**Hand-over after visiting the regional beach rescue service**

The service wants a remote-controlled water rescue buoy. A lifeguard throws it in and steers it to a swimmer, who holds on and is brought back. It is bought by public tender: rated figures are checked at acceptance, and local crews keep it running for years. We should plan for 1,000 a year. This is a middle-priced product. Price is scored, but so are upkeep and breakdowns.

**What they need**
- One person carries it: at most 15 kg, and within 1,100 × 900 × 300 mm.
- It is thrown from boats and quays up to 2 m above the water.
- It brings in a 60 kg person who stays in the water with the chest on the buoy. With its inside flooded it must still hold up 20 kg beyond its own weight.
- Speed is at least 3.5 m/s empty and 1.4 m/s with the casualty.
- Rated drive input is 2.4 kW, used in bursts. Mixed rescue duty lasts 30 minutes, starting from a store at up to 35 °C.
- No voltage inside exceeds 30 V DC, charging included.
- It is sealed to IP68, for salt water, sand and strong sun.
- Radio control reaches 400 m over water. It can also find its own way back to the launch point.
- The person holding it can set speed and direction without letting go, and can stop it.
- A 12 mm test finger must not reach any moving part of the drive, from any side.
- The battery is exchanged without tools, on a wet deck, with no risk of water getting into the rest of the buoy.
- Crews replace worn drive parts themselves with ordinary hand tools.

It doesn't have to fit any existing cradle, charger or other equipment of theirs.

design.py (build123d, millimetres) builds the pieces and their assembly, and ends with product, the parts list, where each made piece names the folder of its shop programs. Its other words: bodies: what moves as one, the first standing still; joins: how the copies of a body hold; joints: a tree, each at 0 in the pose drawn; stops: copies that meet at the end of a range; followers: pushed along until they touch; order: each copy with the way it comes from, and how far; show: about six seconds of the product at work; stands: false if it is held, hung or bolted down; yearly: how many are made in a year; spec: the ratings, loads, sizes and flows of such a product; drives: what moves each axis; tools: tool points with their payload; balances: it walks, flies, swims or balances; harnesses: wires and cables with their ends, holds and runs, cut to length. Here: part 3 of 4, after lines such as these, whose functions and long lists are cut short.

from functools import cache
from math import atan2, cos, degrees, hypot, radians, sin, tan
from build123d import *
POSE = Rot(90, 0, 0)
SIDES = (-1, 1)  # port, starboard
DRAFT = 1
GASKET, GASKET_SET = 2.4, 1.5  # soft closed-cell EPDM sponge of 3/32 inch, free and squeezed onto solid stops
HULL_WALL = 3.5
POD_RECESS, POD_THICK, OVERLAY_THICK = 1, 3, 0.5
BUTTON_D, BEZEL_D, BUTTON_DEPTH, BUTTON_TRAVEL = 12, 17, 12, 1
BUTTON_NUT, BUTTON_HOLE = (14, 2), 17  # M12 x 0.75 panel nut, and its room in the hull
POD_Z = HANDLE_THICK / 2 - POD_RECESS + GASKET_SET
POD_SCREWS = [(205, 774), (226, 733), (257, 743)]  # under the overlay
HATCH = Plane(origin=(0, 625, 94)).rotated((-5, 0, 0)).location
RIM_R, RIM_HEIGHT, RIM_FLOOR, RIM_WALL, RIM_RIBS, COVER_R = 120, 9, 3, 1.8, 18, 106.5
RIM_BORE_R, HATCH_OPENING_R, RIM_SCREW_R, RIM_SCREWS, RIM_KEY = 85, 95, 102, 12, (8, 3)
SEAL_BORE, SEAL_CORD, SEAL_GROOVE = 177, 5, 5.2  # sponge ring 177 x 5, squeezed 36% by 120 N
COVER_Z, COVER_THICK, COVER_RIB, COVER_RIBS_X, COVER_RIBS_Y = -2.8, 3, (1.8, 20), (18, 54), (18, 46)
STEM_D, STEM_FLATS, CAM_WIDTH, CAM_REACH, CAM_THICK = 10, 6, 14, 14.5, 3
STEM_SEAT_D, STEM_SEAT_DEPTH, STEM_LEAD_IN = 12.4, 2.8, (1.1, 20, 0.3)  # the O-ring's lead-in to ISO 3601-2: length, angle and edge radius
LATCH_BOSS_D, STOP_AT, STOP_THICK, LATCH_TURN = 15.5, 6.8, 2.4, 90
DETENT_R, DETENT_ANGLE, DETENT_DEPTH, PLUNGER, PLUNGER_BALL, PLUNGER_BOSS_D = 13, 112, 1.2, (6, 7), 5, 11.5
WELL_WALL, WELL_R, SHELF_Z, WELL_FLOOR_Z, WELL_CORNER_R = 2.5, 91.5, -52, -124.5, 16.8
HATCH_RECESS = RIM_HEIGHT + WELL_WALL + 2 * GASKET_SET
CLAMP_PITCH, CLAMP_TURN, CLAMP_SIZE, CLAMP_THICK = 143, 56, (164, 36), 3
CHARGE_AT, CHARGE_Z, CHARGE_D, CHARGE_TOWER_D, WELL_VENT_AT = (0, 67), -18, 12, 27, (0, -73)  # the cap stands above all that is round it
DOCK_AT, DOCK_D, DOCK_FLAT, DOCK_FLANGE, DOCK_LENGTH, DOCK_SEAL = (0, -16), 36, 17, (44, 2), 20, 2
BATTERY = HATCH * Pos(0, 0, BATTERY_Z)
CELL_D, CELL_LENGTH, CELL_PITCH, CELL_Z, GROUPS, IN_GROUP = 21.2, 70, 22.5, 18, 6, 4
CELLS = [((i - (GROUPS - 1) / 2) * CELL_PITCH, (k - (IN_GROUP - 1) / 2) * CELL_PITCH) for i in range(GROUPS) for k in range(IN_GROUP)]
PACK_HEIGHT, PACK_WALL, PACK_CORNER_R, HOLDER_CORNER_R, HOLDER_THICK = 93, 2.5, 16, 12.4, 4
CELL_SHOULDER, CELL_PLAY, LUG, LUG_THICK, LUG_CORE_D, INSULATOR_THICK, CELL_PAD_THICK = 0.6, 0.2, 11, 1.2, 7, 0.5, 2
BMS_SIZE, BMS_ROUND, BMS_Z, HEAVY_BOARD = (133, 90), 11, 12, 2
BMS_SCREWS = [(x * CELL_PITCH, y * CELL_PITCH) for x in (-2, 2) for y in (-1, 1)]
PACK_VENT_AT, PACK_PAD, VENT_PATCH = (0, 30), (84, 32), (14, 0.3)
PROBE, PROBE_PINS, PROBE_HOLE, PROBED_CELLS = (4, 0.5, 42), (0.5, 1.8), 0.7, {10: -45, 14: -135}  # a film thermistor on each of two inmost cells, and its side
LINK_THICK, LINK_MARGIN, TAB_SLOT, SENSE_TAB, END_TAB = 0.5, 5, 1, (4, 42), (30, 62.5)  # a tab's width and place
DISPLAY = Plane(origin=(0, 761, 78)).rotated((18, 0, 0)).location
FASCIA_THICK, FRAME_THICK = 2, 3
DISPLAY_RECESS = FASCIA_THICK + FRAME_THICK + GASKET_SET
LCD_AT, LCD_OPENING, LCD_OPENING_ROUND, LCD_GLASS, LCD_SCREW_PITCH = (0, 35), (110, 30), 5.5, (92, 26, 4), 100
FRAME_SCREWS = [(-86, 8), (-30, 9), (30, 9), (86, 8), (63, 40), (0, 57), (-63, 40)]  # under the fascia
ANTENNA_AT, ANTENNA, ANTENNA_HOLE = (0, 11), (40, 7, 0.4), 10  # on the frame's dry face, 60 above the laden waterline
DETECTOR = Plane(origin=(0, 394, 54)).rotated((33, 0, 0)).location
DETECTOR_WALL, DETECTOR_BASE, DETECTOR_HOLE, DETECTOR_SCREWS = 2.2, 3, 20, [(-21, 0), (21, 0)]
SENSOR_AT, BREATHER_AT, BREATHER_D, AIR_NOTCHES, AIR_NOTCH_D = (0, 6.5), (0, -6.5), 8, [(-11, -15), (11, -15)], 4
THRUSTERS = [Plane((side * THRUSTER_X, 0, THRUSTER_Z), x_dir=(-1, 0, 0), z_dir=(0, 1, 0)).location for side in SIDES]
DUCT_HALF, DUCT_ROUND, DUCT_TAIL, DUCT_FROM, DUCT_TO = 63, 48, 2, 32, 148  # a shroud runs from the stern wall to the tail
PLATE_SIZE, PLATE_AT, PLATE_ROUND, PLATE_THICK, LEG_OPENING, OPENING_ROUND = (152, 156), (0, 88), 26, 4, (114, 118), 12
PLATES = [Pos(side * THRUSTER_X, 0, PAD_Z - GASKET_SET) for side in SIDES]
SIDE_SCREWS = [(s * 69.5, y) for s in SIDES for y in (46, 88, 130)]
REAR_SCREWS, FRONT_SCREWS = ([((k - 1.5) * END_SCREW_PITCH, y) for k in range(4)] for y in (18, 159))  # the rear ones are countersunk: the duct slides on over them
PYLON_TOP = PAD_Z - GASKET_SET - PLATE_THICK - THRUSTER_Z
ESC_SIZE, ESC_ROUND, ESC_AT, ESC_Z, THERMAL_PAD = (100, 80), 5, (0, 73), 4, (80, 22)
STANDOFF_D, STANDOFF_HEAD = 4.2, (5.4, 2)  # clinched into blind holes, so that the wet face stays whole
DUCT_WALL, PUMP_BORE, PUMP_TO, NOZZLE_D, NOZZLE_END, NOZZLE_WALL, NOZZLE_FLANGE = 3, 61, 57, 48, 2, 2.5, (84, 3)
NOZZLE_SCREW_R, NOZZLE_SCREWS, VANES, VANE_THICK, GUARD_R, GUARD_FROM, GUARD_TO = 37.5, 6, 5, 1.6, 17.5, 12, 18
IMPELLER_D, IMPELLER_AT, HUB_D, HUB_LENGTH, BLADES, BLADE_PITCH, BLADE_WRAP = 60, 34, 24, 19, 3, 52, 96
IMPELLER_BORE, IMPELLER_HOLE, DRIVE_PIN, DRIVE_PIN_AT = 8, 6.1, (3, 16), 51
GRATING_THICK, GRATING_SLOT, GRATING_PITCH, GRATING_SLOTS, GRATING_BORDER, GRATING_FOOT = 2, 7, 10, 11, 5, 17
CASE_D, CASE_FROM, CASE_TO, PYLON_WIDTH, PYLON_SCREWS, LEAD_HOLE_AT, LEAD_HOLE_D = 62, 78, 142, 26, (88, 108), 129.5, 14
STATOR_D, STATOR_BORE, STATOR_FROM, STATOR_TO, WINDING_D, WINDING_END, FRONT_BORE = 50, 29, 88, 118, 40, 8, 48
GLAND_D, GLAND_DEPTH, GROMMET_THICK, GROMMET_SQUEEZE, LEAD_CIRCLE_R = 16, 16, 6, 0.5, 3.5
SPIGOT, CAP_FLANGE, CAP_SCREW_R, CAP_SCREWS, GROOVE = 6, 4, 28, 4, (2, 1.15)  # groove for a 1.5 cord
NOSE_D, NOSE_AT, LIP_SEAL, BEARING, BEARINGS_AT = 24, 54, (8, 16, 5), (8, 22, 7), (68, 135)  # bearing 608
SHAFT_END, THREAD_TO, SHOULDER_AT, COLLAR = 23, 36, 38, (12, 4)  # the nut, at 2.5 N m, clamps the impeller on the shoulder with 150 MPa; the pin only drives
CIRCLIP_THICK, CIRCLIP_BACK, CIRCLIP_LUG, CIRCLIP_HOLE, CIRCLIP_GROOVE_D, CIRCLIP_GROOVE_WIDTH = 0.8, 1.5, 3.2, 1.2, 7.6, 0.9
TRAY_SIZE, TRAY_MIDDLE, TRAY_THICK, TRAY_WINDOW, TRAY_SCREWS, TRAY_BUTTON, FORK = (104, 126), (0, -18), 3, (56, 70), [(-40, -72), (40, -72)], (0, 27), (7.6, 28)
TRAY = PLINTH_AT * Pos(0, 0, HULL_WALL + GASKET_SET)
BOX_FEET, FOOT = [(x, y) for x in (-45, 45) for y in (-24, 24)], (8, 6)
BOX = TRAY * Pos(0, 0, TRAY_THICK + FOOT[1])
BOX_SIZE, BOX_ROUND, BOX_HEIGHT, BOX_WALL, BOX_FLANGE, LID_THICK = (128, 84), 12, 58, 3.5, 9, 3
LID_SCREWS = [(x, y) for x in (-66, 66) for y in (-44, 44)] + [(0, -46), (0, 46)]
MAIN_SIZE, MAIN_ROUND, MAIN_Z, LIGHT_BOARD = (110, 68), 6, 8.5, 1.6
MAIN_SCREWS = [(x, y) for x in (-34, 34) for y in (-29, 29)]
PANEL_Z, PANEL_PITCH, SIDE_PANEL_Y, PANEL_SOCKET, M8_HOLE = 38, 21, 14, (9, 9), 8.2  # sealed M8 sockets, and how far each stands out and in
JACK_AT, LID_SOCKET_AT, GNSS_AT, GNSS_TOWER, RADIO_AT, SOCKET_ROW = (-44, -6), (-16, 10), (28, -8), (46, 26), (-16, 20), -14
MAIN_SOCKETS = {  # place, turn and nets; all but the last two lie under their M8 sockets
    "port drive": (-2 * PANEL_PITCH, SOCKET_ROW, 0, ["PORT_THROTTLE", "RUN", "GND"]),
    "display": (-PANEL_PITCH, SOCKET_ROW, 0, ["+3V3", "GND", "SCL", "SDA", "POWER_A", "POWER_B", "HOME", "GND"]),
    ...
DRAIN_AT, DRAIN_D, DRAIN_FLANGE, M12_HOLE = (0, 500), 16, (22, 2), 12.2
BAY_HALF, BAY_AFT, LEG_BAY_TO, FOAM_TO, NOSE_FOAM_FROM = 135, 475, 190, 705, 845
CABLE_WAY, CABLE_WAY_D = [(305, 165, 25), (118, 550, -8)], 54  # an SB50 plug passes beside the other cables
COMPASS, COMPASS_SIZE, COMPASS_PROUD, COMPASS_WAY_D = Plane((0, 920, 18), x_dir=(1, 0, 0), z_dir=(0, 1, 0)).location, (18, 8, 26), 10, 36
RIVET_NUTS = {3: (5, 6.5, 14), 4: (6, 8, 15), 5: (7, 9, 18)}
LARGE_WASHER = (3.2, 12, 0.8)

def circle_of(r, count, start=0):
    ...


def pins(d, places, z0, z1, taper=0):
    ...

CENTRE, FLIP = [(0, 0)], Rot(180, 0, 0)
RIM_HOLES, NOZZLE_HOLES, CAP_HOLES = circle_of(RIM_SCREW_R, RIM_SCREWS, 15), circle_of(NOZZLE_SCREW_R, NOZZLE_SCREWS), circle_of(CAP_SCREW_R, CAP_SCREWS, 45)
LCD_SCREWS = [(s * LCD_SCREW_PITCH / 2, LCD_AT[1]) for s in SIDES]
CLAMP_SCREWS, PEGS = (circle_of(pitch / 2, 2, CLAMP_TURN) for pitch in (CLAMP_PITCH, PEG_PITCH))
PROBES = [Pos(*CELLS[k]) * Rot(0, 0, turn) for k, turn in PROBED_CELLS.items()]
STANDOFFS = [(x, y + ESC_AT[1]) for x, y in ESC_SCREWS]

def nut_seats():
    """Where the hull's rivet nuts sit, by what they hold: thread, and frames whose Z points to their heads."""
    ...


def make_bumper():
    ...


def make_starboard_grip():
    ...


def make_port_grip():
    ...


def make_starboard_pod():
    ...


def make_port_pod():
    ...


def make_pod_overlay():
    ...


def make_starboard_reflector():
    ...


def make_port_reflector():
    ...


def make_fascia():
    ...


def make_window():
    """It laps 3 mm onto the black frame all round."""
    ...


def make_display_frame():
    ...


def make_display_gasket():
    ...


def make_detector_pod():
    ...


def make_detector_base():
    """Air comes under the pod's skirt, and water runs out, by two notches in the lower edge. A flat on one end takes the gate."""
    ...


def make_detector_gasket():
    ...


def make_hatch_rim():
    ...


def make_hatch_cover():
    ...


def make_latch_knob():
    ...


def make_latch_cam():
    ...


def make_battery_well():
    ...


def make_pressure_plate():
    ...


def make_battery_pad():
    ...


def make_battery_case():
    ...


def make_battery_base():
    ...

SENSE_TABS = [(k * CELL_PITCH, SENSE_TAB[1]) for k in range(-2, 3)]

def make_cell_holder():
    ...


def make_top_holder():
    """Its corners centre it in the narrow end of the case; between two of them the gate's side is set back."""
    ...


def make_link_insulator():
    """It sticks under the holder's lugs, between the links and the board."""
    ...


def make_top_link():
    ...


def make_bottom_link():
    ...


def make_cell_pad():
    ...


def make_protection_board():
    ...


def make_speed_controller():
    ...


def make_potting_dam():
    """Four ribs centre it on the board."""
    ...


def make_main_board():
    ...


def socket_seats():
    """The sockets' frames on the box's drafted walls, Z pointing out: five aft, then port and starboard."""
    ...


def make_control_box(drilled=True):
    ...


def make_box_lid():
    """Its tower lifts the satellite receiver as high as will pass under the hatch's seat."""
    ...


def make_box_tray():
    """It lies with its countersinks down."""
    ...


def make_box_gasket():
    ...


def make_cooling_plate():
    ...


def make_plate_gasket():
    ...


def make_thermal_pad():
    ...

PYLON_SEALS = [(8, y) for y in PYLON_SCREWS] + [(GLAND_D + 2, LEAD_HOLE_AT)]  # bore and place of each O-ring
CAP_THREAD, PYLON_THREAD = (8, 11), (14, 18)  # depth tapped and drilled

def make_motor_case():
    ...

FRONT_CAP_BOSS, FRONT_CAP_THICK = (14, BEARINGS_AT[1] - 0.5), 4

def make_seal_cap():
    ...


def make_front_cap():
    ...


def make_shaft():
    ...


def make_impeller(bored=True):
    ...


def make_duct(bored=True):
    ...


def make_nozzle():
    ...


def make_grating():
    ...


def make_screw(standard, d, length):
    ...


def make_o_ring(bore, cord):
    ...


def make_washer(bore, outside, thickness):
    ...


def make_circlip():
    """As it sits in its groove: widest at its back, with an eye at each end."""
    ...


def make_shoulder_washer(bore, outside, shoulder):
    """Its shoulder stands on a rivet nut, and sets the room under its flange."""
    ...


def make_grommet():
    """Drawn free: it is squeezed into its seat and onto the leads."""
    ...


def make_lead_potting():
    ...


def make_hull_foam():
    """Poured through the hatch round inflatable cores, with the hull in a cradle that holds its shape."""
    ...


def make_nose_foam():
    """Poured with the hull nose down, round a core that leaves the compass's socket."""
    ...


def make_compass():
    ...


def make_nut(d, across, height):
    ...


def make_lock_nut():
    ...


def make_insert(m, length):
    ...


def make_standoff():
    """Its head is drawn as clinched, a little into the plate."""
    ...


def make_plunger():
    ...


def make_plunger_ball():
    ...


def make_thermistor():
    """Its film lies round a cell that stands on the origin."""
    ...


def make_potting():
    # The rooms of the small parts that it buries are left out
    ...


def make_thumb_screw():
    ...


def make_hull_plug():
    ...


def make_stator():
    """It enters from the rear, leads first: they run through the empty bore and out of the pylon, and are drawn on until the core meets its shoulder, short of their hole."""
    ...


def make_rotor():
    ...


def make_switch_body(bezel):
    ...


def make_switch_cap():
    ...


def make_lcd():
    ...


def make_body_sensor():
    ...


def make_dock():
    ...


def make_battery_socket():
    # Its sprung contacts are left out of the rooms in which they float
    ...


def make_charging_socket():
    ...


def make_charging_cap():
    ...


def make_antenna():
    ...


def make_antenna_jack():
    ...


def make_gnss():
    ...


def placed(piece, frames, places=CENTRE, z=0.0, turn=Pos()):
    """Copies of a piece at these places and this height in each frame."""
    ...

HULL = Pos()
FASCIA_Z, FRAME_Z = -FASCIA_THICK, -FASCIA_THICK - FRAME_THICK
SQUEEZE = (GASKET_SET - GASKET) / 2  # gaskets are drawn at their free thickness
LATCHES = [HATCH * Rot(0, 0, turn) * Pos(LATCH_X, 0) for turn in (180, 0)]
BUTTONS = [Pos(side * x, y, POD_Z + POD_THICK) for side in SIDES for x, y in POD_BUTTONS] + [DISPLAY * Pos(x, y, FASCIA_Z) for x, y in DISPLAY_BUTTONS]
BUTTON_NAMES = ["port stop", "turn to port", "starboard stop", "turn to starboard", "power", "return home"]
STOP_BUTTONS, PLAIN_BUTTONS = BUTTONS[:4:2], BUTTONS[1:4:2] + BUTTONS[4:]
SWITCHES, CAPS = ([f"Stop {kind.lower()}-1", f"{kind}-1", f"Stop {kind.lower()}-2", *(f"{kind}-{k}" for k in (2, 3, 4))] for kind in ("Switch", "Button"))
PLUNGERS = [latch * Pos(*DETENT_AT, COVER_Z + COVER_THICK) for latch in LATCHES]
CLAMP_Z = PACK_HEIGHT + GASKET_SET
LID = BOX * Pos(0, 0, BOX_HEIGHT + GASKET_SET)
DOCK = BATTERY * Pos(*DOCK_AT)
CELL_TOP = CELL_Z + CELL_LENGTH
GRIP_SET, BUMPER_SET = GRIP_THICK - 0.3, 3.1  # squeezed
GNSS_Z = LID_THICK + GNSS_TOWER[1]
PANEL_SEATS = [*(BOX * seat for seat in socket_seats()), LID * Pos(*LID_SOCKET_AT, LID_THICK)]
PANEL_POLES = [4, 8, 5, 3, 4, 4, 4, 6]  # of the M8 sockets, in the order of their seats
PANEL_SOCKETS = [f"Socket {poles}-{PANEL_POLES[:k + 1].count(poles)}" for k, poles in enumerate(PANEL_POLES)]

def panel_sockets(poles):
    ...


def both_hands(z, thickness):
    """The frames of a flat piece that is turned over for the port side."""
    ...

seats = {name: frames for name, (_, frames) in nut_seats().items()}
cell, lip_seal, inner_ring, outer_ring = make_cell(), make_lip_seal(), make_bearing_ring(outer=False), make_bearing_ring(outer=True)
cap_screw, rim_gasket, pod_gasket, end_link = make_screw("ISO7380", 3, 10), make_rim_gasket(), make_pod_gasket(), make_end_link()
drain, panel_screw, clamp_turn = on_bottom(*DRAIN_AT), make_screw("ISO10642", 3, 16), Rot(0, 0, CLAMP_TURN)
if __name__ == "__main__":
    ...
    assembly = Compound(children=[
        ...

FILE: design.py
        *placed(make_nut(DRAIN_D, 22, 5), [drain], z=-HULL_WALL, turn=FLIP),  # Drain nut
        *placed(make_hull_plug(), [drain], z=DRAIN_FLANGE[1]),  # Drain plug
        POSE * make_hull_foam(),  # Hull foam-1
        POSE * make_nose_foam(),  # Nose foam-1
        *placed(make_compass(), [COMPASS]),  # Compass
        POSE * make_bumper(),  # Bumper-1
        *placed(make_shoulder_washer(4.3, 14, BUMPER_SET - GASKET_SET), seats["bumper"], z=GASKET_SET),  # Bumper washer
        *placed(make_screw("ISO7380", 4, 16), seats["bumper"], z=BUMPER_SET + 1),  # Bumper screw
        POSE * make_port_reflector(),  # Port reflector-1
        POSE * make_starboard_reflector(),  # Starboard reflector-1

        POSE * make_port_grip(),  # Port grip-1
        POSE * make_starboard_grip(),  # Starboard grip-1
        *placed(make_shoulder_washer(3.2, 10, GRIP_SET - GASKET_SET), seats["grips"], z=GASKET_SET),  # Grip washer
        *placed(make_screw("ISO7380", 3, 12), seats["grips"], z=GRIP_SET + 1),  # Grip screw
        *placed(pod_gasket, both_hands(POD_Z - GASKET_SET + SQUEEZE, GASKET)),  # Pod gasket
        POSE * Pos(0, 0, POD_Z) * make_port_pod(),  # Port pod-1
        POSE * Pos(0, 0, POD_Z) * make_starboard_pod(),  # Starboard pod-1
        *placed(panel_screw, seats["pods"], z=GASKET_SET + POD_THICK),  # Pod screw
        *placed(make_pod_overlay(), both_hands(POD_Z + POD_THICK, OVERLAY_THICK)),  # Pod overlay
        *placed(make_switch_body(BEZEL_D), STOP_BUTTONS),  # Stop switch
        *placed(make_switch_cap(), STOP_BUTTONS),  # Stop button
        *placed(make_switch_body(BEZEL_D), PLAIN_BUTTONS),  # Switch
        *placed(make_switch_cap(), PLAIN_BUTTONS),  # Button
        *placed(make_nut(BUTTON_D, *BUTTON_NUT), [frame * Pos(0, 0, -panel) for frame, panel in zip(BUTTONS, [POD_THICK] * 4 + [FRAME_THICK] * 2)], turn=FLIP),  # Panel nut

        *placed(make_display_gasket(), [DISPLAY], z=SQUEEZE - DISPLAY_RECESS),  # Display gasket
        *placed(make_display_frame(), [DISPLAY], z=FRAME_Z),  # Display frame
        *placed(panel_screw, [DISPLAY], FRAME_SCREWS, FASCIA_Z),  # Display screw
        *placed(make_lcd(), [DISPLAY], [LCD_AT], FRAME_Z),  # LCD
        *placed(make_screw("TAPPING", 2.2, 6.5), [DISPLAY], LCD_SCREWS, FRAME_Z - LCD_GLASS[2] - LIGHT_BOARD, FLIP),  # LCD screw
        *placed(make_fascia(), [DISPLAY], z=FASCIA_Z),  # Fascia
        *placed(make_window(), [DISPLAY], z=FASCIA_Z),  # Window
        *placed(make_antenna(), [DISPLAY], [ANTENNA_AT], FRAME_Z),  # Radio antenna

        *placed(make_detector_gasket(), [DETECTOR], z=SQUEEZE),  # Detector gasket
        *placed(make_detector_base(), [DETECTOR], z=GASKET_SET),  # Detector base
        *placed(make_detector_pod(), [DETECTOR], z=GASKET_SET),  # Detector pod
        *placed(make_body_sensor(), [DETECTOR], z=GASKET_SET),  # Body sensor
        *placed(panel_screw, seats["detector"], z=GASKET_SET + DETECTOR_BASE),  # Detector screw

        *placed(rim_gasket, [HATCH * Pos(0, 0, z) for z in (-HATCH_RECESS, -RIM_HEIGHT - GASKET_SET)], z=SQUEEZE),  # Rim gasket
        *placed(make_battery_well(), [HATCH]),  # Battery well
        *placed(make_hatch_rim(), [HATCH]),  # Hatch rim
        *placed(make_screw("ISO7380", 4, 20), [HATCH], RIM_HOLES, RIM_FLOOR - RIM_HEIGHT),  # Rim screw
        *placed(make_o_ring(SEAL_BORE, SEAL_CORD), [HATCH], z=(RIM_FLOOR - RIM_HEIGHT + COVER_Z) / 2),  # Hatch seal
        *placed(make_hatch_cover(), [HATCH], z=COVER_Z),  # Hatch cover
        *placed(make_o_ring(STEM_D - 0.5, 1.5), LATCHES, z=COVER_Z + COVER_THICK - STEM_SEAT_DEPTH + 0.8),  # Stem seal
        *placed(make_plunger(), PLUNGERS),  # Plunger
        *placed(make_plunger_ball(), PLUNGERS, z=DETENT_DEPTH - PLUNGER_BALL / 2),  # Plunger ball
        *placed(make_latch_knob(), LATCHES, z=COVER_Z + COVER_THICK),  # Latch knob
        *placed(make_latch_cam(), LATCHES, z=-RIM_HEIGHT - CAM_THICK),  # Latch cam
        *placed(make_washer(*LARGE_WASHER), LATCHES, z=-RIM_HEIGHT - CAM_THICK, turn=FLIP),  # Latch washer
        *placed(make_screw("TAPPING", 2.9, 9.5), LATCHES, z=-RIM_HEIGHT - CAM_THICK - LARGE_WASHER[2], turn=FLIP),  # Latch screw
        *placed(make_insert(5, 8), [BATTERY], CLAMP_SCREWS, CLAMP_Z),  # Well insert
        *placed(make_battery_pad(), [BATTERY], z=PACK_HEIGHT + SQUEEZE, turn=clamp_turn),  # Battery pad
        *placed(make_pressure_plate(), [BATTERY], z=CLAMP_Z, turn=clamp_turn),  # Pressure plate
        *placed(make_thumb_screw(), [BATTERY], CLAMP_SCREWS, CLAMP_Z + CLAMP_THICK),  # Thumb screw
        *placed(make_dock(), [DOCK]),  # Dock plug
        *placed(make_washer(DOCK_D, DOCK_FLANGE[0], DOCK_SEAL), [HATCH], [DOCK_AT], WELL_FLOOR_Z + (GASKET_SET - DOCK_SEAL) / 2),  # Dock seal
        *placed(make_nut(DOCK_D, 41, 5), [HATCH], [DOCK_AT], WELL_FLOOR_Z - WELL_WALL, FLIP),  # Dock nut
        *placed(make_charging_socket(), [HATCH], [CHARGE_AT], CHARGE_Z),  # Charging socket
        *placed(make_charging_cap(), [HATCH], [CHARGE_AT], CHARGE_Z),  # Charging cap
        *placed(make_nut(CHARGE_D, 15, 3), [HATCH], [CHARGE_AT], CHARGE_Z - WELL_WALL, FLIP),  # Charging nut

        *placed(make_battery_base(), [BATTERY]),  # Battery base
        *placed(pins(VENT_PATCH[0], CENTRE, 0, VENT_PATCH[1]), [BATTERY * Pos(*PACK_VENT_AT) * FLIP, DETECTOR * Pos(*BREATHER_AT, GASKET_SET + DETECTOR_BASE)]),  # Vent patch
        *placed(make_battery_case(), [BATTERY]),  # Battery case
        *placed(make_battery_socket(), [DOCK]),  # Battery socket
        *placed(make_protection_board(), [BATTERY], z=BMS_Z + HEAVY_BOARD, turn=Rot(0, 180, 0)),  # Protection board
        *placed(make_screw("TAPPING", 2.9, 9.5), [BATTERY], BMS_SCREWS, BMS_Z, FLIP),  # Protection screw
        *placed(make_link_insulator(), [BATTERY], z=CELL_Z - LUG_THICK - INSULATOR_THICK),  # Link insulator
        *placed(make_cell_holder(), [BATTERY], z=CELL_Z),  # Cell holder
        *placed(make_top_holder(), [BATTERY], z=CELL_TOP, turn=Rot(0, 180, 0)),  # Top holder
        *placed(cell, [BATTERY * Pos(x, y, CELL_Z + CELL_LENGTH / 2) * Rot(180 * (k // IN_GROUP % 2), 0, 0) for k, (x, y) in enumerate(CELLS)], z=-CELL_LENGTH / 2),  # Cell
        *placed(make_thermistor(), [BATTERY * probe for probe in PROBES]),  # Thermistor
        *placed(make_top_link(), [BATTERY], [(x, 0) for x, _ in SENSE_TABS[::2]], CELL_TOP),  # Top link
        *placed(make_bottom_link(), [BATTERY], [(x, 0) for x, _ in SENSE_TABS[1::2]], CELL_Z - LINK_THICK),  # Bottom link
        *placed(end_link, [BATTERY * Pos(side * CELLS[-1][0], 0) * Rot(0, 0, -90 * side) for side in SIDES], z=CELL_Z - LINK_THICK),  # End link
        *placed(make_cell_pad(), [BATTERY], z=(CELL_TOP + LUG_THICK + PACK_HEIGHT - PACK_WALL - CELL_PAD_THICK) / 2),  # Cell pad

        *placed(make_control_box(), [BOX]),  # Control box
        *placed(make_insert(3, 6), [TRAY], BOX_FEET, TRAY_THICK, FLIP),  # Box insert
        *placed(make_box_tray(), [TRAY], z=TRAY_THICK, turn=Rot(0, 180, 0)),  # Box tray
        *placed(make_screw("ISO10642", 3, 8), [TRAY], BOX_FEET, 0, FLIP),  # Box screw
        *placed(make_shoulder_washer(4.3, 14, TRAY_THICK + 0.1), [TRAY], [TRAY_BUTTON]),  # Tray washer
        *placed(make_screw("ISO7380", 4, 16), [*(TRAY * Pos(x, y) for x, y in TRAY_SCREWS), TRAY * Pos(*TRAY_BUTTON, 1.1)], z=TRAY_THICK),  # Tray screw
        *panel_sockets(3),  # Socket 3
        *panel_sockets(4),  # Socket 4
        *panel_sockets(5),  # Socket 5
        *panel_sockets(6),  # Socket 6
        *panel_sockets(8),  # Socket 8
        *placed(make_nut(8, 11, 3), PANEL_SEATS[:-1], z=-BOX_WALL * (1 + tan(radians(DRAFT))), turn=FLIP),  # Socket nut
        *placed(make_nut(8, 11, 3), [LID], [LID_SOCKET_AT], 0, FLIP),  # Socket nut
        *placed(make_main_board(), [BOX], z=MAIN_Z),  # Main board
        *placed(make_screw("TAPPING", 2.9, 8), [BOX], MAIN_SCREWS, MAIN_Z + LIGHT_BOARD),  # Main board screw
        *placed(make_box_gasket(), [BOX], z=BOX_HEIGHT + SQUEEZE),  # Box gasket
        *placed(make_box_lid(), [LID]),  # Box lid
        *placed(make_screw("TAPPING", 2.9, 13), [LID], LID_SCREWS, LID_THICK),  # Lid screw
        *placed(make_antenna_jack(), [LID], [JACK_AT], LID_THICK),  # Antenna jack
        *placed(make_nut(8, 11, 3), [LID], [JACK_AT], 0, FLIP),  # Antenna nut
        *placed(make_gnss(), [LID], [GNSS_AT], GNSS_Z),  # Satellite receiver
        *placed(make_nut(12, 15, 3), [LID], [GNSS_AT], GNSS_TOWER[1], FLIP),  # Receiver nut

        *placed(make_plate_gasket(), PLATES, z=SQUEEZE),  # Plate gasket
        *placed(make_cooling_plate(), PLATES, z=-PLATE_THICK),  # Cooling plate
        *placed(make_screw("ISO7380", 5, 20), [plate * Pos(x, y, -PLATE_THICK - under) * FLIP for plate in PLATES for places, under in ((SIDE_SCREWS, DUCT_WALL), (FRONT_SCREWS, GRATING_THICK)) for x, y in places]),  # Plate screw
        *placed(make_screw("ISO10642", 5, 20), PLATES, REAR_SCREWS, -PLATE_THICK, FLIP),  # Stern screw
        *placed(make_standoff(), PLATES, STANDOFFS),  # Standoff
        *placed(make_thermal_pad(), PLATES, [ESC_AT], -0.5),  # Thermal pad
        *placed(make_speed_controller(), PLATES, [ESC_AT], ESC_Z),  # Speed controller
        *placed(make_screw("ISO4762", 3, 6), PLATES, STANDOFFS, ESC_Z + HEAVY_BOARD),  # Controller screw
        *placed(make_potting_dam(), PLATES, [ESC_AT]),  # Potting dam
        *placed(make_potting(), PLATES, [ESC_AT]),  # Potting
        *placed(make_screw("ISO10642", 5, 16), PLATES, [(0, y) for y in PYLON_SCREWS]),  # Pylon screw
        *placed(make_o_ring(8, 1.5), PLATES, [(0, y) for y in PYLON_SCREWS], -PLATE_THICK - GROOVE[1] / 2),  # Pylon seal
        *placed(make_o_ring(PYLON_SEALS[-1][0], 1.5), PLATES, [(0, LEAD_HOLE_AT)], -PLATE_THICK - GROOVE[1] / 2),  # Lead seal
        *placed(make_grommet(), PLATES, [(0, LEAD_HOLE_AT)], -PLATE_THICK - GLAND_DEPTH),  # Lead grommet
        *placed(make_lead_potting(), PLATES, [(0, LEAD_HOLE_AT)], GROMMET_THICK - PLATE_THICK - GLAND_DEPTH),  # Lead potting
        *placed(make_motor_case(), THRUSTERS),  # Motor case
        *placed(make_stator(), THRUSTERS),  # Stator
        *placed(make_seal_cap(), THRUSTERS),  # Seal cap
        *placed(make_front_cap(), THRUSTERS),  # Front cap
        *placed(make_o_ring(STATOR_D - 2.7, 1.5), THRUSTERS, z=CASE_FROM + 2.5),  # Rear cap seal
        *placed(make_o_ring(FRONT_BORE - 2.7, 1.5), THRUSTERS, z=CASE_TO - 2.5),  # Front cap seal
        *placed(cap_screw, [frame * end for frame in THRUSTERS for end in (Pos(0, 0, CASE_FROM - CAP_FLANGE) * FLIP, Pos(0, 0, CASE_TO + FRONT_CAP_THICK))], CAP_HOLES),  # Cap screw
        *placed(lip_seal, [frame * Pos(0, 0, NOSE_AT + 2 + k * LIP_SEAL[2]) for frame in THRUSTERS for k in (0, 1)]),  # Lip seal
        *placed(outer_ring, [frame * Pos(0, 0, z) for frame in THRUSTERS for z in BEARINGS_AT]),  # Bearing outer
        *placed(inner_ring, [frame * Pos(0, 0, z) for frame in THRUSTERS for z in BEARINGS_AT]),  # Bearing inner
        *placed(make_washer(16.5, 21.7, 0.5), THRUSTERS, z=CASE_TO),  # Wave washer
        *placed(make_shaft(), THRUSTERS),  # Shaft
        *placed(make_circlip(), THRUSTERS, z=BEARINGS_AT[0] - CIRCLIP_THICK),  # Circlip
        *placed(make_rotor(), THRUSTERS),  # Rotor
        *placed(pins(DRIVE_PIN[0], CENTRE, 0, DRIVE_PIN[1]), THRUSTERS, [(-DRIVE_PIN[1] / 2, 0)], DRIVE_PIN_AT, Rot(0, 90, 0)),  # Drive pin
        *placed(make_impeller(), THRUSTERS, z=IMPELLER_AT),  # Impeller
        *placed(make_washer(6.4, 12, 1.6), THRUSTERS, z=IMPELLER_AT, turn=FLIP),  # Impeller washer
        *placed(make_lock_nut(), THRUSTERS, z=IMPELLER_AT - 1.6, turn=FLIP),  # Impeller nut
        *placed(make_duct(), THRUSTERS),  # Duct
        *placed(make_insert(3, 6), THRUSTERS, NOZZLE_HOLES, DUCT_FROM, FLIP),  # Duct insert
        *placed(make_nozzle(), THRUSTERS),  # Nozzle
        *placed(make_screw("ISO4762", 3, 8), THRUSTERS, NOZZLE_HOLES, DUCT_FROM - NOZZLE_FLANGE[1], FLIP),  # Nozzle screw
        *placed(make_grating(), THRUSTERS),  # Grating
    ])


def spot(frame, x=0.0, y=0.0, z=0.0):
    """A point of a frame, in the product's coordinates."""
    return [round(v, 3) for v in (POSE * frame * Pos(x, y, z)).position]


def way(frame, x=0.0, y=0.0, z=1.0):
    """A direction of a frame, in the product's coordinates."""
    return [round(v, 6) for v in ((POSE * frame * Pos(x, y, z)).position - (POSE * frame).position).normalized()]


def copies(name, count, batch=1):
    return [f"{name}-{(batch - 1) * count + k}" for k in range(1, count + 1)]


def put(what, frame=None, travel=30, along=(0, 0, 1)):
    """A step of the assembly; a negative travel comes from the other side."""
    step = {"put": [what] if isinstance(what, str) else what}
    return step if frame is None else step | {"from": way(frame, *(v * travel for v in along)), "travel": abs(travel)}


def poured(what):
    return put(what) | {"in_place": "poured"}


def through_hatch(what, frame, lift=0):
    """The way of a piece that is lowered through the hatch and then slid to its place."""
    at, hatch = frame.position, HATCH.position
    moves = [(0, 0, lift), (hatch.X - at.X, hatch.Y - at.Y, 0), (0, 0, 260)]
    return {"put": [what], "path": [spot(HULL, *move) for move in moves if any(move)]}


def rivet_nuts(holding):
    """The copies of the rivet nuts that hold this."""
    m, frames = nut_seats()[holding]
    first = [name for name, (size, seats) in nut_seats().items() if size == m for _ in seats].index(holding)
    return copies(f"Rivet nut M{m}", first + len(frames))[first:]


def made(folder, material, finish, **more):
    return {"folder": folder, "material": material, "finish": finish, **more}


def thread(male, d, pitch, start, end):
    start, end = ([0, 0, p] if isinstance(p, (int, float)) else list(p) for p in (start, end))
    return {"male": male, "d": d, "pitch": pitch, "from": start, "to": end}


def unit(name, material, finish, grams, *threads):
    return {"bought": name, "material": material, "finish": finish, "grams": grams} | ({"threads": list(threads)} if threads else {})


def stainless(name):
    return {"bought": f"{name} stainless", "material": "stainless steel 316", "finish": "stainless steel"}


def rubber(name, material="rubber EPDM"):
    return {"bought": name, "material": material, "finish": "black rubber"}


RED, YELLOW, AMBER, CHARCOAL, BLACK, STEEL = "#e8201c plastic", "#f2e02a plastic", "#ffb81c plastic", "#383a46 rubber", "black plastic", "stainless steel"
MOTOR = "frameless brushless motor 50 x 30, 22.2 V 1200 W 450 Kv"
SWITCH = "sealed momentary push button switch 12 mm IP68"
CONNECTOR = "blind-mate battery connector IP68 with floating contacts, 4 x 80 A and 7 x 10 A"
FLOTATION = "two-part polyurethane pouring resin for rigid closed-cell flotation foam, 32 g a litre"
DETENT = "ball spring plunger 6 x 7, press fit, 6 to 12 N, stainless"
PIECES = {
    "Hull": made("hull", "HDPE", RED),
    "Bumper": made("bumper", "rubber EPDM", CHARCOAL),
    "Port reflector": made("port_reflector", "acrylic", AMBER), "Starboard reflector": made("starboard_reflector", "acrylic", AMBER),
    "Port grip": made("port_grip", "rubber EPDM", CHARCOAL), "Starboard grip": made("starboard_grip", "rubber EPDM", CHARCOAL),
    "Port pod": made("port_pod", "ASA", BLACK), "Starboard pod": made("starboard_pod", "ASA", BLACK),
    **{f"{name} gasket": made(f"{name.lower()}_gasket", "foam", "black foam") for name in ("Pod", "Display", "Detector", "Rim", "Box", "Plate")},
    "Display frame": made("display_frame", "ASA", BLACK),
    "Fascia": made("fascia", "acrylic", "#0c0c0e plastic"),
    "Window": made("window", "acrylic", "clear"),
    "Detector pod": made("detector_pod", "ASA", BLACK), "Detector base": made("detector_base", "ASA", BLACK),
    "Pod overlay": made("pod_overlay", "PC", BLACK),
    "Hatch rim": made("hatch_rim", "ASA", YELLOW),
    "Hatch cover": made("hatch_cover", "ASA", YELLOW),
    "Latch knob": made("latch_knob", "acetal (POM)", BLACK),
    "Latch cam": made("latch_cam", "stainless steel 316", STEEL),
    "Battery well": made("battery_well", "ABS V0", "dark grey plastic"),
    "Pressure plate": made("pressure_plate", "aluminium 5052-H32", "anodised aluminium"),
    "Battery base": made("battery_base", "PC-ABS V0", BLACK),
    "Battery case": made("battery_case", "PC-ABS V0", BLACK),
    "Cell holder": made("cell_holder", "PC-ABS V0", BLACK), "Top holder": made("top_holder", "PC-ABS V0", BLACK),
    "Link insulator": made("link_insulator", "PC V0", "white plastic"),
    **{f"{name} link": made(f"{name.lower()}_link", "copper", "copper") for name in ("Top", "Bottom", "End")},
    "Cell pad": made("cell_pad", "foam", "dark grey foam"), "Battery pad": made("battery_pad", "foam", "black foam"),
    "Protection board": made("protection_board", "FR4", "green plastic"),
    "Main board": made("main_board", "FR4", "green plastic"),
    "Speed controller": made("speed_controller", "FR4", "green plastic"),
    "Control box": made("control_box", "PC-ABS V0", "light grey plastic"),
    "Box lid": made("box_lid", "PC-ABS V0", "light grey plastic"),
    "Box tray": made("box_tray", "aluminium 5052-H32", "anodised aluminium"),
    "Potting dam": made("potting_dam", "PC-ABS V0", BLACK),
    "Cooling plate": made("cooling_plate", "aluminium 5052-H32", "black anodised aluminium"),
    "Thermal pad": made("thermal_pad", "silicone", "light blue rubber"),  # soft, filled to 3 W/m K
    "Motor case": made("motor_case", "aluminium 6063-T6", "black anodised aluminium", threads=[
        *(thread(False, 3, 0.5, (x, y, z), (x, y, z + s * CAP_THREAD[0])) for z, s in ((CASE_FROM, 1), (CASE_TO, -1)) for x, y in CAP_HOLES),
        *(thread(False, 5, 0.8, (0, PYLON_TOP, z), (0, PYLON_TOP - PYLON_THREAD[0], z)) for z in PYLON_SCREWS)]),
    "Seal cap": made("seal_cap", "aluminium 6061-T6", "black anodised aluminium"),
    "Front cap": made("front_cap", "aluminium 6061-T6", "black anodised aluminium"),
    "Shaft": made("shaft", "stainless steel 316", STEEL, threads=[thread(True, 6, 1, SHAFT_END, THREAD_TO)]),
    "Impeller": made("impeller", "stainless steel 316", STEEL),
    "Duct": made("duct", "PA6-GF30", BLACK),
    "Nozzle": made("nozzle", "PA6-GF30", BLACK),
    "Grating": made("grating", "stainless steel 316", STEEL),

    "Stator": unit(MOTOR, "electrical steel M270-35A", "copper", 335),
    "Rotor": unit(MOTOR, "steel C45", "steel", 122),  # magnets on a steel core
    **{f"Bearing {race}": {"bought": "BEARING 608 2RS stainless", "material": "stainless steel 420", "finish": STEEL} for race in ("outer", "inner")},
    "Wave washer": unit("wave spring washer for bearing 608, free height 1.6", "stainless spring steel 301", STEEL, 0.4),  # drawn flat, at its fitted height
    "Circlip": unit("external circlip DIN 471 8 x 0.8, stainless", "stainless spring steel 301", STEEL, 0.3) | {"flexible": True},
    "Lip seal": rubber("rotary shaft lip seal 8 x 16 x 5 NBR, stainless spring", "rubber NBR"),  # the room between each pair is packed with waterproof grease
    "Potting": unit("two-part silicone potting compound, 1 W/m K", "silicone", "dark grey rubber", 80),
    "Lead potting": unit("two-part polyurethane resin for underwater cables", "TPU", BLACK, 2.5),
    "Hull foam": unit(FLOTATION, "resin", "white foam", 890), "Nose foam": unit(FLOTATION, "resin", "white foam", 65),
    "Cell": unit("lithium-ion power cell 21700, tabless, 3.7 V 5 Ah 45 A, 7 milliohm, sleeved, with insulating ring", "steel DC01", "#3d8f6a plastic", 70),
    "Thermistor": unit("thin-film NTC thermistor 10k, 50 mm", "PET", AMBER, 0.1),
    "Plunger": unit(DETENT, "stainless steel 316", STEEL, 0.6), "Plunger ball": unit(DETENT, "stainless steel 316", STEEL, 0.5),
    "Dock plug": unit(CONNECTOR, "PA6-GF30", BLACK, 62, thread(True, DOCK_D, 1.5, -4, -14)),
    "Battery socket": unit(CONNECTOR, "PA6-GF30", BLACK, 28),
    "Dock nut": unit("lock nut M36 x 1.5, nylon", "PA6-GF30", BLACK, 3, thread(False, DOCK_D, 1.5, 0, 5)),
    "Charging socket": unit("charging socket IP68, 2 poles 10 A, with screw cap", "PA6", BLACK, 8, thread(True, CHARGE_D, 1, 0, -10), thread(True, CHARGE_D, 1, 2, 10)),
    "Charging cap": unit("fluted screw cap M12 x 1 for the charging socket", "PA6", "blue plastic", 2, thread(False, CHARGE_D, 1, 2, 10.5)),
    "Switch": unit(SWITCH, "PA6", BLACK, 4, thread(True, BUTTON_D, 0.75, 0, -9)), "Button": unit(SWITCH, "PA6", "#202026 plastic", 1),
    "Stop switch": unit(f"{SWITCH}, red", "PA6", BLACK, 4, thread(True, BUTTON_D, 0.75, 0, -9)), "Stop button": unit(f"{SWITCH}, red", "PA6", RED, 1),
    "Panel nut": unit("panel nut M12 x 0.75, stainless", "stainless steel 316", STEEL, 0.9, thread(False, BUTTON_D, 0.75, 0, BUTTON_NUT[1])),
    "LCD": unit("LCD display module 192 x 48, I2C, 3.3 V 0.1 W", "glass", "#7d8578 plastic", 26),
    "Body sensor": unit("potted infrared body sensor module with two lenses, 3.3 V", "PC", "#5a4fb0 plastic", 4),
    "Radio antenna": unit("2.4 GHz self-adhesive film dipole antenna with SMA lead", "PET", BLACK, 1),
    "Antenna jack": unit("SMA bulkhead jack IP68 with U.FL lead", "brass C360", "nickel", 6, thread(True, 8, 0.75, 0, -9)),
    "Antenna nut": unit("panel nut M8 x 0.75, stainless", "stainless steel 316", STEEL, 1.3, thread(False, 8, 0.75, 0, 3)),
    "Satellite receiver": unit("GNSS receiver with patch antenna IP68, 3.3 V 0.15 W", "ABS", "white plastic", 32, thread(True, 12, 1, 0, -9)),
    "Compass": unit("potted three-axis compass sensor IP68 with cable, I2C, 3.3 V", "ABS", BLACK, 5),
    **{f"{name} nut": unit("panel nut M12 x 1, nylon", "PA6", BLACK, 0.3, thread(False, 12, 1, 0, 3)) for name in ("Receiver", "Vent", "Charging")},
    "Socket nut": unit("panel nut M8 x 1, nickel-plated brass", "brass C360", "nickel", 1.3, thread(False, 8, 1, 0, 3)),
    **{f"Socket {poles}": unit(f"M8 panel socket IP68 with O-ring and leads, {poles} poles", "brass C360", "nickel", 5, thread(True, 8, 1, 0, -PANEL_SOCKET[1])) for poles in sorted(set(PANEL_POLES))},
    "Vent": unit("membrane vent M12 x 1 IP68 with O-ring", "PA6", BLACK, 2, thread(True, 12, 1, 0, -10)),
    "Drain socket": unit("drain socket M16 x 1.5 with O-ring, for an M12 x 1 plug", "PA6", BLACK, 1.5, thread(True, DRAIN_D, 1.5, 0, -9), thread(False, 12, 1, DRAIN_FLANGE[1], -9)),
    "Drain nut": unit("lock nut M16 x 1.5, nylon", "PA6", BLACK, 1.2, thread(False, DRAIN_D, 1.5, 0, 5)),
    "Drain plug": unit("drain plug M12 x 1 with O-ring", "PA6", BLACK, 2, thread(True, 12, 1, 0, -10)),
    **{f"Rivet nut M{m}": unit(f"closed-end rivet nut M{m}, knurled, with a seal under its head, A4 stainless", "stainless steel 316", STEEL, m - 1.6, thread(False, m, pitch, -4, 0.8 - RIVET_NUTS[m][2])) for m, pitch in ((3, 0.5), (4, 0.7), (5, 0.8))},
    "Standoff": unit("concealed-head self-clinching standoff M3 x 4, stainless", "stainless steel 304", STEEL, 0.5, thread(False, 3, 0.5, ESC_Z, -STANDOFF_HEAD[1])),
    "Vent patch": unit("self-adhesive membrane vent 14 mm IP68, 1.6 litres a minute at 70 mbar", "PET", "white plastic", 0.1),
    "Thumb screw": unit("knurled thumb screw DIN 653 M5 x 10 with locking patch, A4 stainless", "stainless steel 316", STEEL, 14, thread(True, 5, 0.8, 0, -10)),
    "Well insert": {"bought": "INSERT M5x8"}, "Duct insert": {"bought": "INSERT M3x6"}, "Box insert": {"bought": "INSERT M3x6"},
    "Hatch seal": rubber("closed-cell silicone sponge ring 177 x 5", "foam"), "Stem seal": rubber("ORING 9.5x1.5"), "Pylon seal": rubber("ORING 8x1.5"), "Lead seal": rubber("ORING 18x1.5"),
    "Rear cap seal": rubber("ORING 47.3x1.5", "rubber NBR"), "Front cap seal": rubber("ORING 45.3x1.5", "rubber NBR"),
    "Lead grommet": rubber("multi-hole sealing grommet for a 16 mm bore, 3 x 4.3"),
    "Dock seal": rubber("EPDM sealing washer 36 x 44 x 2"),
    "Bumper washer": stainless("shoulder washer 4.3 x 14"), "Grip washer": stainless("shoulder washer 3.2 x 10"),
    "Tray washer": stainless("shoulder washer 4.3 x 14, long"), "Latch washer": stainless("large washer 3.2 x 12"),
    "Impeller washer": stainless("ISO7089 M6"), "Impeller nut": stainless("ISO7040 M6"), "Drive pin": stainless("ISO2338 3x16"),
    # Every machine screw has a locking patch, and jointing compound where it meets wet aluminium.
    **{f"{name} screw": stainless(size) for name, size in {
        "Bumper": "ISO7380 M4x16", "Grip": "ISO7380 M3x12", "Pod": "ISO10642 M3x16", "Display": "ISO10642 M3x16", "LCD": "TAPPING 2.2x6.5", "Detector": "ISO10642 M3x16",
        "Rim": "ISO7380 M4x20", "Latch": "TAPPING 2.9x9.5", "Protection": "TAPPING 2.9x9.5", "Box": "ISO10642 M3x8", "Tray": "ISO7380 M4x16", "Main board": "TAPPING 2.9x8", "Lid": "TAPPING 2.9x13",
        "Plate": "ISO7380 M5x20", "Stern": "ISO10642 M5x20", "Controller": "ISO4762 M3x6", "Pylon": "ISO10642 M5x16", "Cap": "ISO7380 M3x10", "Nozzle": "ISO4762 M3x8"}.items()}}

HANDS = {1: "port", 2: "starboard"}
CELL_COPIES = copies("Cell", len(CELLS))
BODIES = {"hull": ["Hull-1"], "cover": ["Hatch cover-1", *copies("Stem seal", 2), *copies("Plunger", 2)],
          **{f"{hand} ball": [f"Plunger ball-{n}"] for n, hand in HANDS.items()},
          **{f"{hand} rotor": [f"{name}-{n}" for name in ("Shaft", "Rotor", "Circlip", "Drive pin", "Impeller", "Impeller washer", "Impeller nut")] + copies("Bearing inner", 2, n) for n, hand in HANDS.items()},
          **{f"{hand} latch": [f"Latch {name}-{n}" for name in ("knob", "cam", "washer", "screw")] for n, hand in HANDS.items()},
          **{f"{name} button": [CAPS[n - 1]] for n, name in enumerate(BUTTON_NAMES, 1)}}

JOINS = [*([nut, "Hull-1", "crimp"] for m in RIVET_NUTS for nut in copies(f"Rivet nut M{m}", sum(len(frames) for size, frames in nut_seats().values() if size == m))),
         ["Compass-1", "Nose foam-1", "glue"],
         ["Port reflector-1", "Hull-1", "glue"], ["Starboard reflector-1", "Hull-1", "glue"],  # acrylic tape on the flame-treated hull
         ["Fascia-1", "Display frame-1", "glue"],  # on tape: it peels off to bare the frame's screws
         ["Pod overlay-1", "Port pod-1", "glue"], ["Pod overlay-2", "Starboard pod-1", "glue"],  # likewise
         ["Window-1", "Display frame-1", "glue"], ["Radio antenna-1", "Display frame-1", "glue"], ["Body sensor-1", "Detector base-1", "glue"], ["Vent patch-2", "Detector base-1", "glue"],
         ["Detector pod-1", "Detector base-1", "glue"],  # on soft sealant: it prises off to bare the base's screws
         *([plunger, "Hatch cover-1", "press"] for plunger in copies("Plunger", 2)),
         *([f"Thermistor-{n}", other, join] for n, k in enumerate(PROBED_CELLS, 1) for other, join in ((CELL_COPIES[k], "glue"), ("Protection board-1", "solder"))),
         *([insert, "Control box-1", "press"] for insert in copies("Box insert", len(BOX_FEET))),
         *([insert, "Battery well-1", "press"] for insert in copies("Well insert", 2)),
         ["Cell pad-1", "Battery case-1", "glue"], ["Battery pad-1", "Pressure plate-1", "glue"], ["Vent patch-1", "Battery base-1", "glue"], ["Link insulator-1", "Cell holder-1", "glue"],  # self-adhesive
         ["Battery case-1", "Battery base-1", "weld"],  # ultrasonic, with the horn on the base
         ["Battery socket-1", "Battery base-1", "glue"], ["Battery socket-1", "Protection board-1", "solder"],
         *([cell, holder, "glue"] for cell in CELL_COPIES for holder in ("Cell holder-1", "Top holder-1")),  # against rattling: the lugs carry the cells
         *([cell, f"Top link-{k // (2 * IN_GROUP) + 1}", "weld"] for k, cell in enumerate(CELL_COPIES)),
         *([cell, ("End link-1", "Bottom link-1", "Bottom link-2", "End link-2")[(k // IN_GROUP + 1) // 2], "weld"] for k, cell in enumerate(CELL_COPIES)),
         *([link, "Protection board-1", "solder"] for link in copies("Top link", 3) + copies("Bottom link", 2) + copies("End link", 2))]
for n in HANDS:
    rear, front = 2 * n - 1, 2 * n
    JOINS += [[f"Stator-{n}", f"Motor case-{n}", "glue"], [f"Rotor-{n}", f"Shaft-{n}", "glue"], [f"Drive pin-{n}", f"Shaft-{n}", "press"], [f"Circlip-{n}", f"Shaft-{n}", "snap"],
              [f"Bearing inner-{rear}", f"Shaft-{n}", "press"], [f"Bearing inner-{front}", f"Shaft-{n}", "press"], [f"Bearing outer-{rear}", f"Seal cap-{n}", "glue"],
              [f"Potting dam-{n}", f"Cooling plate-{n}", "glue"], [f"Potting-{n}", f"Speed controller-{n}", "glue"],
              [f"Lead grommet-{n}", f"Motor case-{n}", "press"], [f"Lead potting-{n}", f"Motor case-{n}", "glue"],
              *([seal, f"Seal cap-{n}", "press"] for seal in copies("Lip seal", 2, n)),
              *([standoff, f"Cooling plate-{n}", "press"] for standoff in copies("Standoff", len(STANDOFFS), n)),  # clinched: the plate flows into a groove in the head
              *([insert, f"Duct-{n}", "press"] for insert in copies("Duct insert", NOZZLE_SCREWS, n))]

LATCHES_OPEN = {f"{hand} latch": LATCH_TURN for hand in HANDS.values()}
JOINTS = [*({"name": f"{hand} impeller", "type": "hinge", "on": "hull", "moves": f"{hand} rotor", "at": spot(THRUSTERS[n - 1], z=STATOR_FROM), "axis": way(THRUSTERS[n - 1])} for n, hand in HANDS.items()),
          {"name": "cover", "type": "slide", "on": "hull", "moves": "cover", "at": spot(HATCH), "axis": way(HATCH), "range": [0, 120], "after": LATCHES_OPEN, "comes_out": True, "holds_by": ["Latch cam-2", "Hatch rim-1"]},
          *({"name": f"{hand} latch", "type": "hinge", "on": "cover", "moves": f"{hand} latch", "at": spot(LATCHES[n - 1]), "axis": way(HATCH), "range": [0, LATCH_TURN], "holds_by": [f"Plunger ball-{n}", f"Latch knob-{n}"]} for n, hand in HANDS.items()),
          *({"name": f"{hand} detent", "type": "slide", "on": "cover", "moves": f"{hand} ball", "at": spot(PLUNGERS[n - 1]), "axis": way(HATCH, z=-1), "range": [0, DETENT_DEPTH + 0.1]} for n, hand in HANDS.items()),
          *({"name": name, "type": "slide", "on": "hull", "moves": f"{name} button", "at": spot(frame), "axis": way(frame, z=-1), "range": [0, BUTTON_TRAVEL], "holds_by": [SWITCHES[n - 1], CAPS[n - 1]]}
            for n, (name, frame) in enumerate(zip(BUTTON_NAMES, BUTTONS), 1))]


def thruster_steps(n):
    """One thruster and its duct, built on the bench."""
    axis, plate, rear, front = THRUSTERS[n - 1], PLATES[n - 1], 2 * n - 1, 2 * n
    return [{"group": f"rotor {n}", "steps": [put(f"Shaft-{n}"), put(f"Rotor-{n}", axis, 60), put([f"Bearing inner-{rear}", f"Bearing outer-{rear}"], axis, -60), put(f"Circlip-{n}", axis, -60),
                                              put([f"Bearing inner-{front}", f"Bearing outer-{front}"], axis)]},
            {"group": f"seal cap {n}", "steps": [put(f"Seal cap-{n}"), put(f"Lip seal-{rear}", axis, 40), put(f"Lip seal-{front}", axis, 40), put(f"Rear cap seal-{n}", axis)]},
            {"group": f"front cap {n}", "steps": [put(f"Front cap-{n}"), put(f"Wave washer-{n}", axis, -20), put(f"Front cap seal-{n}", axis, -20)]},
            {"group": f"motor {n}", "steps": [put(f"Motor case-{n}"), put(f"Stator-{n}", axis, -70), put(f"Lead grommet-{n}", plate), put(f"@seal cap {n}", axis, -20), put(copies("Cap screw", CAP_SCREWS, rear), axis, -40), put(f"@rotor {n}", axis, 130),
                                              put(f"@front cap {n}", axis), put(copies("Cap screw", CAP_SCREWS, front), axis), put(f"Drive pin-{n}", axis, 50, (1, 0, 0)), put([*copies("Pylon seal", 2, n), f"Lead seal-{n}"], plate)]},
            {"group": f"thruster {n}", "steps": [put(f"Cooling plate-{n}"), put(copies("Standoff", len(STANDOFFS), n), plate, 20), put(f"@motor {n}", plate, -30), put(copies("Pylon screw", 2, n), plate), put(f"Thermal pad-{n}", plate),
                                                 put(f"Speed controller-{n}", plate), put(copies("Controller screw", len(STANDOFFS), n), plate), put(f"Potting dam-{n}", plate), poured(f"Potting-{n}"), poured(f"Lead potting-{n}")]},
            {"group": f"duct {n}", "steps": [put(f"Duct-{n}"), put(copies("Duct insert", NOZZLE_SCREWS, n), axis, -20)]}]


def leg_steps(n):
    """A thruster goes under its leg, its leads first, on a draw cord. The impeller follows the duct, so that its tip gap can be gauged."""
    axis, plate, screws = THRUSTERS[n - 1], PLATES[n - 1], copies("Plate screw", len(SIDE_SCREWS + FRONT_SCREWS), n)
    sides, ends = screws[:len(SIDE_SCREWS)], screws[len(SIDE_SCREWS):] + copies("Stern screw", len(REAR_SCREWS), n)
    return [put(f"Plate gasket-{n}", plate, -70), put(f"@thruster {n}", plate, -90), put(f"Grating-{n}", plate, -130), put(ends, plate, -150), put(f"@duct {n}", axis, -160), put(sides, plate, -150),
            *(put(f"{name}-{n}", axis, -70) for name in ("Impeller", "Impeller washer", "Impeller nut", "Nozzle")), put(copies("Nozzle screw", NOZZLE_SCREWS, n), axis, -50)]


def switch_steps(first):
    """Two switches go into their panel, each with its nut."""
    return [step for n in (first, first + 1) for step in (put([SWITCHES[n - 1], CAPS[n - 1]], BUTTONS[n - 1]), put(f"Panel nut-{n}", BUTTONS[n - 1], -20))]


BUMPER_SEATS = nut_seats()["bumper"][1]
ORDER = [
    *thruster_steps(1), *thruster_steps(2),
    {"group": "protection", "steps": [put("Protection board-1"), put("Battery socket-1", HATCH, -20)]},
    {"group": "battery", "steps": [put("Cell holder-1"), put(CELL_COPIES, HATCH), put(copies("Thermistor", 2), HATCH, 90), put("Top holder-1", HATCH), put(copies("Top link", 3), HATCH, 90),
                                   put(copies("Bottom link", 2) + copies("End link", 2), HATCH, -20), put("Link insulator-1", HATCH, -20), put("@protection", HATCH, -20), put(copies("Protection screw", 4), HATCH, -20),
                                   put("Battery base-1", HATCH, -30), put("Cell pad-1", HATCH), put("Battery case-1", HATCH, 100), put("Vent patch-1", HATCH, -10)]},
    {"group": "well", "steps": [put("Battery well-1"), put(copies("Well insert", 2), HATCH), put("Dock seal-1", HATCH, 130), put("Dock plug-1", HATCH, 160), put("Dock nut-1", HATCH, -40),
                                put("Charging socket-1", HATCH, 60), put("Charging nut-1", HATCH, -140), put("Charging cap-1", HATCH, 50), put("Vent-1", HATCH, 60), put("Vent nut-1", HATCH, -120)]},
    {"group": "lid", "steps": [put("Box lid-1"), put(["Antenna jack-1", "Satellite receiver-1", PANEL_SOCKETS[-1]], LID), put(["Antenna nut-1", "Receiver nut-1", f"Socket nut-{len(PANEL_SEATS)}"], LID, -40)]},
    {"group": "control box", "steps": [put("Control box-1"), put(copies("Box insert", 4), BOX, -20), put("Box tray-1", BOX, -20), put(copies("Box screw", 4), BOX, -20),
                                       put("Main board-1", BOX, 60), put(copies("Main board screw", 4), BOX, 60), *(put(name, seat) for name, seat in zip(PANEL_SOCKETS, PANEL_SEATS[:-1])),
                                       *({"put": [f"Socket nut-{k}"], "path": [[-8 * v for v in way(seat)], spot(HULL, z=40)]} for k, seat in enumerate(PANEL_SEATS[:-1], 1)),
                                       put("Box gasket-1", BOX), put("@lid", BOX), put(copies("Lid screw", len(LID_SCREWS)), BOX, 70)]},
    {"group": "display", "steps": [put("Display frame-1"), put(["LCD-1", "Radio antenna-1"], DISPLAY, -20), put(copies("LCD screw", 2), DISPLAY, -20), put("Window-1", DISPLAY), *switch_steps(5)]},
    *({"group": f"{hand} pod", "steps": [put(f"{hand.capitalize()} pod-1"), *switch_steps(2 * n - 1)]} for n, hand in HANDS.items()),
    {"group": "pressure plate", "steps": [put("Pressure plate-1"), put("Battery pad-1", HATCH, -10)]},
    {"group": "detector", "steps": [put("Detector base-1"), put("Body sensor-1", DETECTOR, 20), put("Vent patch-2", DETECTOR, 20)]},
    put("Hull-1"),
    *(put(rivet_nuts(name), frames[0], 200 if name == "tray" else 110) for name, (_, frames) in nut_seats().items() if name != "bumper"),
    *(put(nut, seat, 70) for nut, seat in zip(rivet_nuts("bumper"), BUMPER_SEATS)),
    put("Drain socket-1", HULL, -40), through_hatch("Drain nut-1", Pos(*DRAIN_AT), 25), put("Drain plug-1", HULL, -40),
    poured("Hull foam-1"), poured("Nose foam-1"), through_hatch("Compass-1", COMPASS),
    put("Tray washer-1", HULL, 200), put("Tray screw-3", HULL, 200), through_hatch("@control box", BOX * Pos(0, -4)), put(copies("Tray screw", 2), HULL, 200),
    put("Detector gasket-1", DETECTOR, 90), put("@detector", DETECTOR, 90), put(copies("Detector screw", 2), DETECTOR, 90), put("Detector pod-1", DETECTOR, 90),
    put("Display gasket-1", DISPLAY, 50), put("@display", DISPLAY, 50), put(copies("Display screw", len(FRAME_SCREWS)), DISPLAY, 60), put("Fascia-1", DISPLAY, 50),
    put(copies("Pod gasket", 2), HULL, 100), put("@port pod", HULL, 130), put("@starboard pod", HULL, 130), put(copies("Pod screw", 2 * len(POD_SCREWS)), HULL, 130), put(copies("Pod overlay", 2), HULL, 130),
    *leg_steps(1), *leg_steps(2),
    # The well is plugged in while it lies on the deck beside the open hatch, and then lowered; its leads' slack lies in loops beneath it.
    put("Rim gasket-1", HATCH, 50), put("@well", HATCH, 190), put("Rim gasket-2", HATCH, 50), put("Hatch rim-1", HATCH, 50), put(copies("Rim screw", RIM_SCREWS), HATCH, 60), put("Hatch seal-1", HATCH, 50),
    put("Port grip-1", HULL, -150, (1, 0, 0)), put("Starboard grip-1", HULL, 150, (1, 0, 0)), put(copies("Grip washer", 4), HULL, -150), put(copies("Grip screw", 4), HULL, -160),
    put("Bumper-1", HULL, 160, (0, 1, 0)), *(put(f"Bumper {name}-{k}", seat, 140) for k, seat in enumerate(BUMPER_SEATS, 1) for name in ("washer", "screw")),
    put(["Port reflector-1", "Starboard reflector-1"], HULL, 60),
    put("@battery", HATCH, 160), put("@pressure plate", HATCH, 60), put(copies("Thumb screw", 2), HATCH, 70),
    {"group": "cover", "steps": [put("Hatch cover-1"), put(copies("Stem seal", 2), HATCH), *(put([f"Plunger-{n}", f"Plunger ball-{n}"], HATCH) for n in HANDS),
                                 put(copies("Latch knob", 2), HATCH), *(put(copies(f"Latch {name}", 2), HATCH, -20) for name in ("cam", "washer", "screw"))]},
    put("@cover", HATCH, 50)]  # it goes on with both latches open, which draw it down as they are turned shut

# Electrics
#   PACK, 22.2 V 110 A: 24 cells, switched in the return by the protection board. The power button boots it from the first cell, for running or for charging.
#   VBAT, 22.2 V 54 A a side: an 80 A fuse each, battery socket, dock plug, 10 mm2 pair with an SB50 plug by the hatch, speed controller, three AWG8 phase leads, stator.
#     The controller measures its bridge's current and chops it at 80 A. No brake or encoder: it senses the windings.
#   VAUX, 22.2 V 0.1 A: 1 A fuse, supply cable, main board. It makes +3V3, 0.6 A, for radio and inertial sensor, and for satellite receiver, compass, LCD and body sensor, each on its own cable.
#     The battery reports its charge and current through an optocoupler, so that nothing flows past its open switch.
#     The radio is 2.4 GHz LoRa, 20 dBm out and -121 dBm in at ten commands a second: 11 dB more than the 130 that 500 m over water cost the laden buoy.
#   CHARGE, 25.2 V 5 A: charging socket, charge leads, 7 A fuse, and a transistor in the return whose gate follows its source when off.
#   The pod cables bring the two turn buttons, which together step the speed, and the two stop buttons. Either stop button ties RUN to ground in the drive cables, which shuts both bridges off.
#     The processor then holds RUN low until both turn buttons are pressed or the lifeguard starts the drives again.
#   The drive cables end in optocouplers, so that no motor current can return through them.
CORE_COLOURS = ["brown", "white", "green", "yellow", "grey", "pink", "blue", "red"]
BOX_WIRED = f"Socket nut-{len(socket_seats())}"
PANEL = dict(zip(MAIN_SOCKETS, zip(PANEL_SOCKETS, PANEL_POLES, PANEL_SEATS)))
SERVICE_LOOP, FEED_PLUG_AT, WAY_HOLD_AT = 400, (615, -15), 55


def end_on(copy, by, frame, x, y, z, out=(0, 0, -1), **more):
    return {"on": copy, "by": by, "at": spot(frame, x, y, z), "out": way(frame, *out), "row": way(frame, 1, 0, 0)} | more


def led(side, *points):
    """Points in the hull, given for starboard."""
    return [spot(HULL, side * x, y, z) for x, y, z in points]


def on_foam(side, y, z, d):
    """A dab of sealant on the side wall of the bay."""
    return {"by": "glue", "on": "Hull foam-1", "at": spot(HULL, side * (BAY_HALF - d / 2 - 0.3), y, z), "along": way(HULL, 0, -1, 0)}


def in_way(side, up, d):
    """A dab of sealant on the roof or the floor of a cable way, within a hand's reach of its mouth."""
    aft, fore = (Vector(side * x, y, z) for x, y, z in CABLE_WAY)
    along = (aft - fore).normalized()
    return {"by": "glue", "on": "Hull foam-1", "at": spot(Pos(fore + WAY_HOLD_AT * along), z=up * ((CABLE_WAY_D - d) / 2 - 0.3)), "along": way(HULL, *along)}


def socket_end(socket):
    return {"board": "Main board-1", "ref": f"J{list(MAIN_SOCKETS).index(socket) + 1}", "after": BOX_WIRED, "keyed": "each reaches only the header under its socket"}

def socket_leads(socket):
    """Inside the box, from an M8 socket to its header on the main board."""
    copy, _, seat = PANEL[socket]
    nets = MAIN_SOCKETS[socket][3]
    poles = {str(k): spot(seat, x, y, -PANEL_SOCKET[1]) for k, (x, y) in enumerate(circle_of(1.8, len(nets)), 1)}
    return {"name": f"{socket.capitalize()} socket leads", "after": BOX_WIRED,
            "ends": {"board": socket_end(socket), "socket": end_on(copy, "lead", seat, 0, 0, -PANEL_SOCKET[1], pins=poles)},
            "runs": [["board", 115, spot(BOX, 2, 26, 32), spot(BOX, -26, 28, 38), spot(BOX, -28, 12, 34), "socket"] if socket == "compass" else ["board", 45, "socket"]],
            "wires": [[net, f"board.{k}", f"socket.{k}", f"AWG28 {colour} silicone", 0.1] for k, (net, colour) in enumerate(zip(nets, CORE_COLOURS), 1)]}
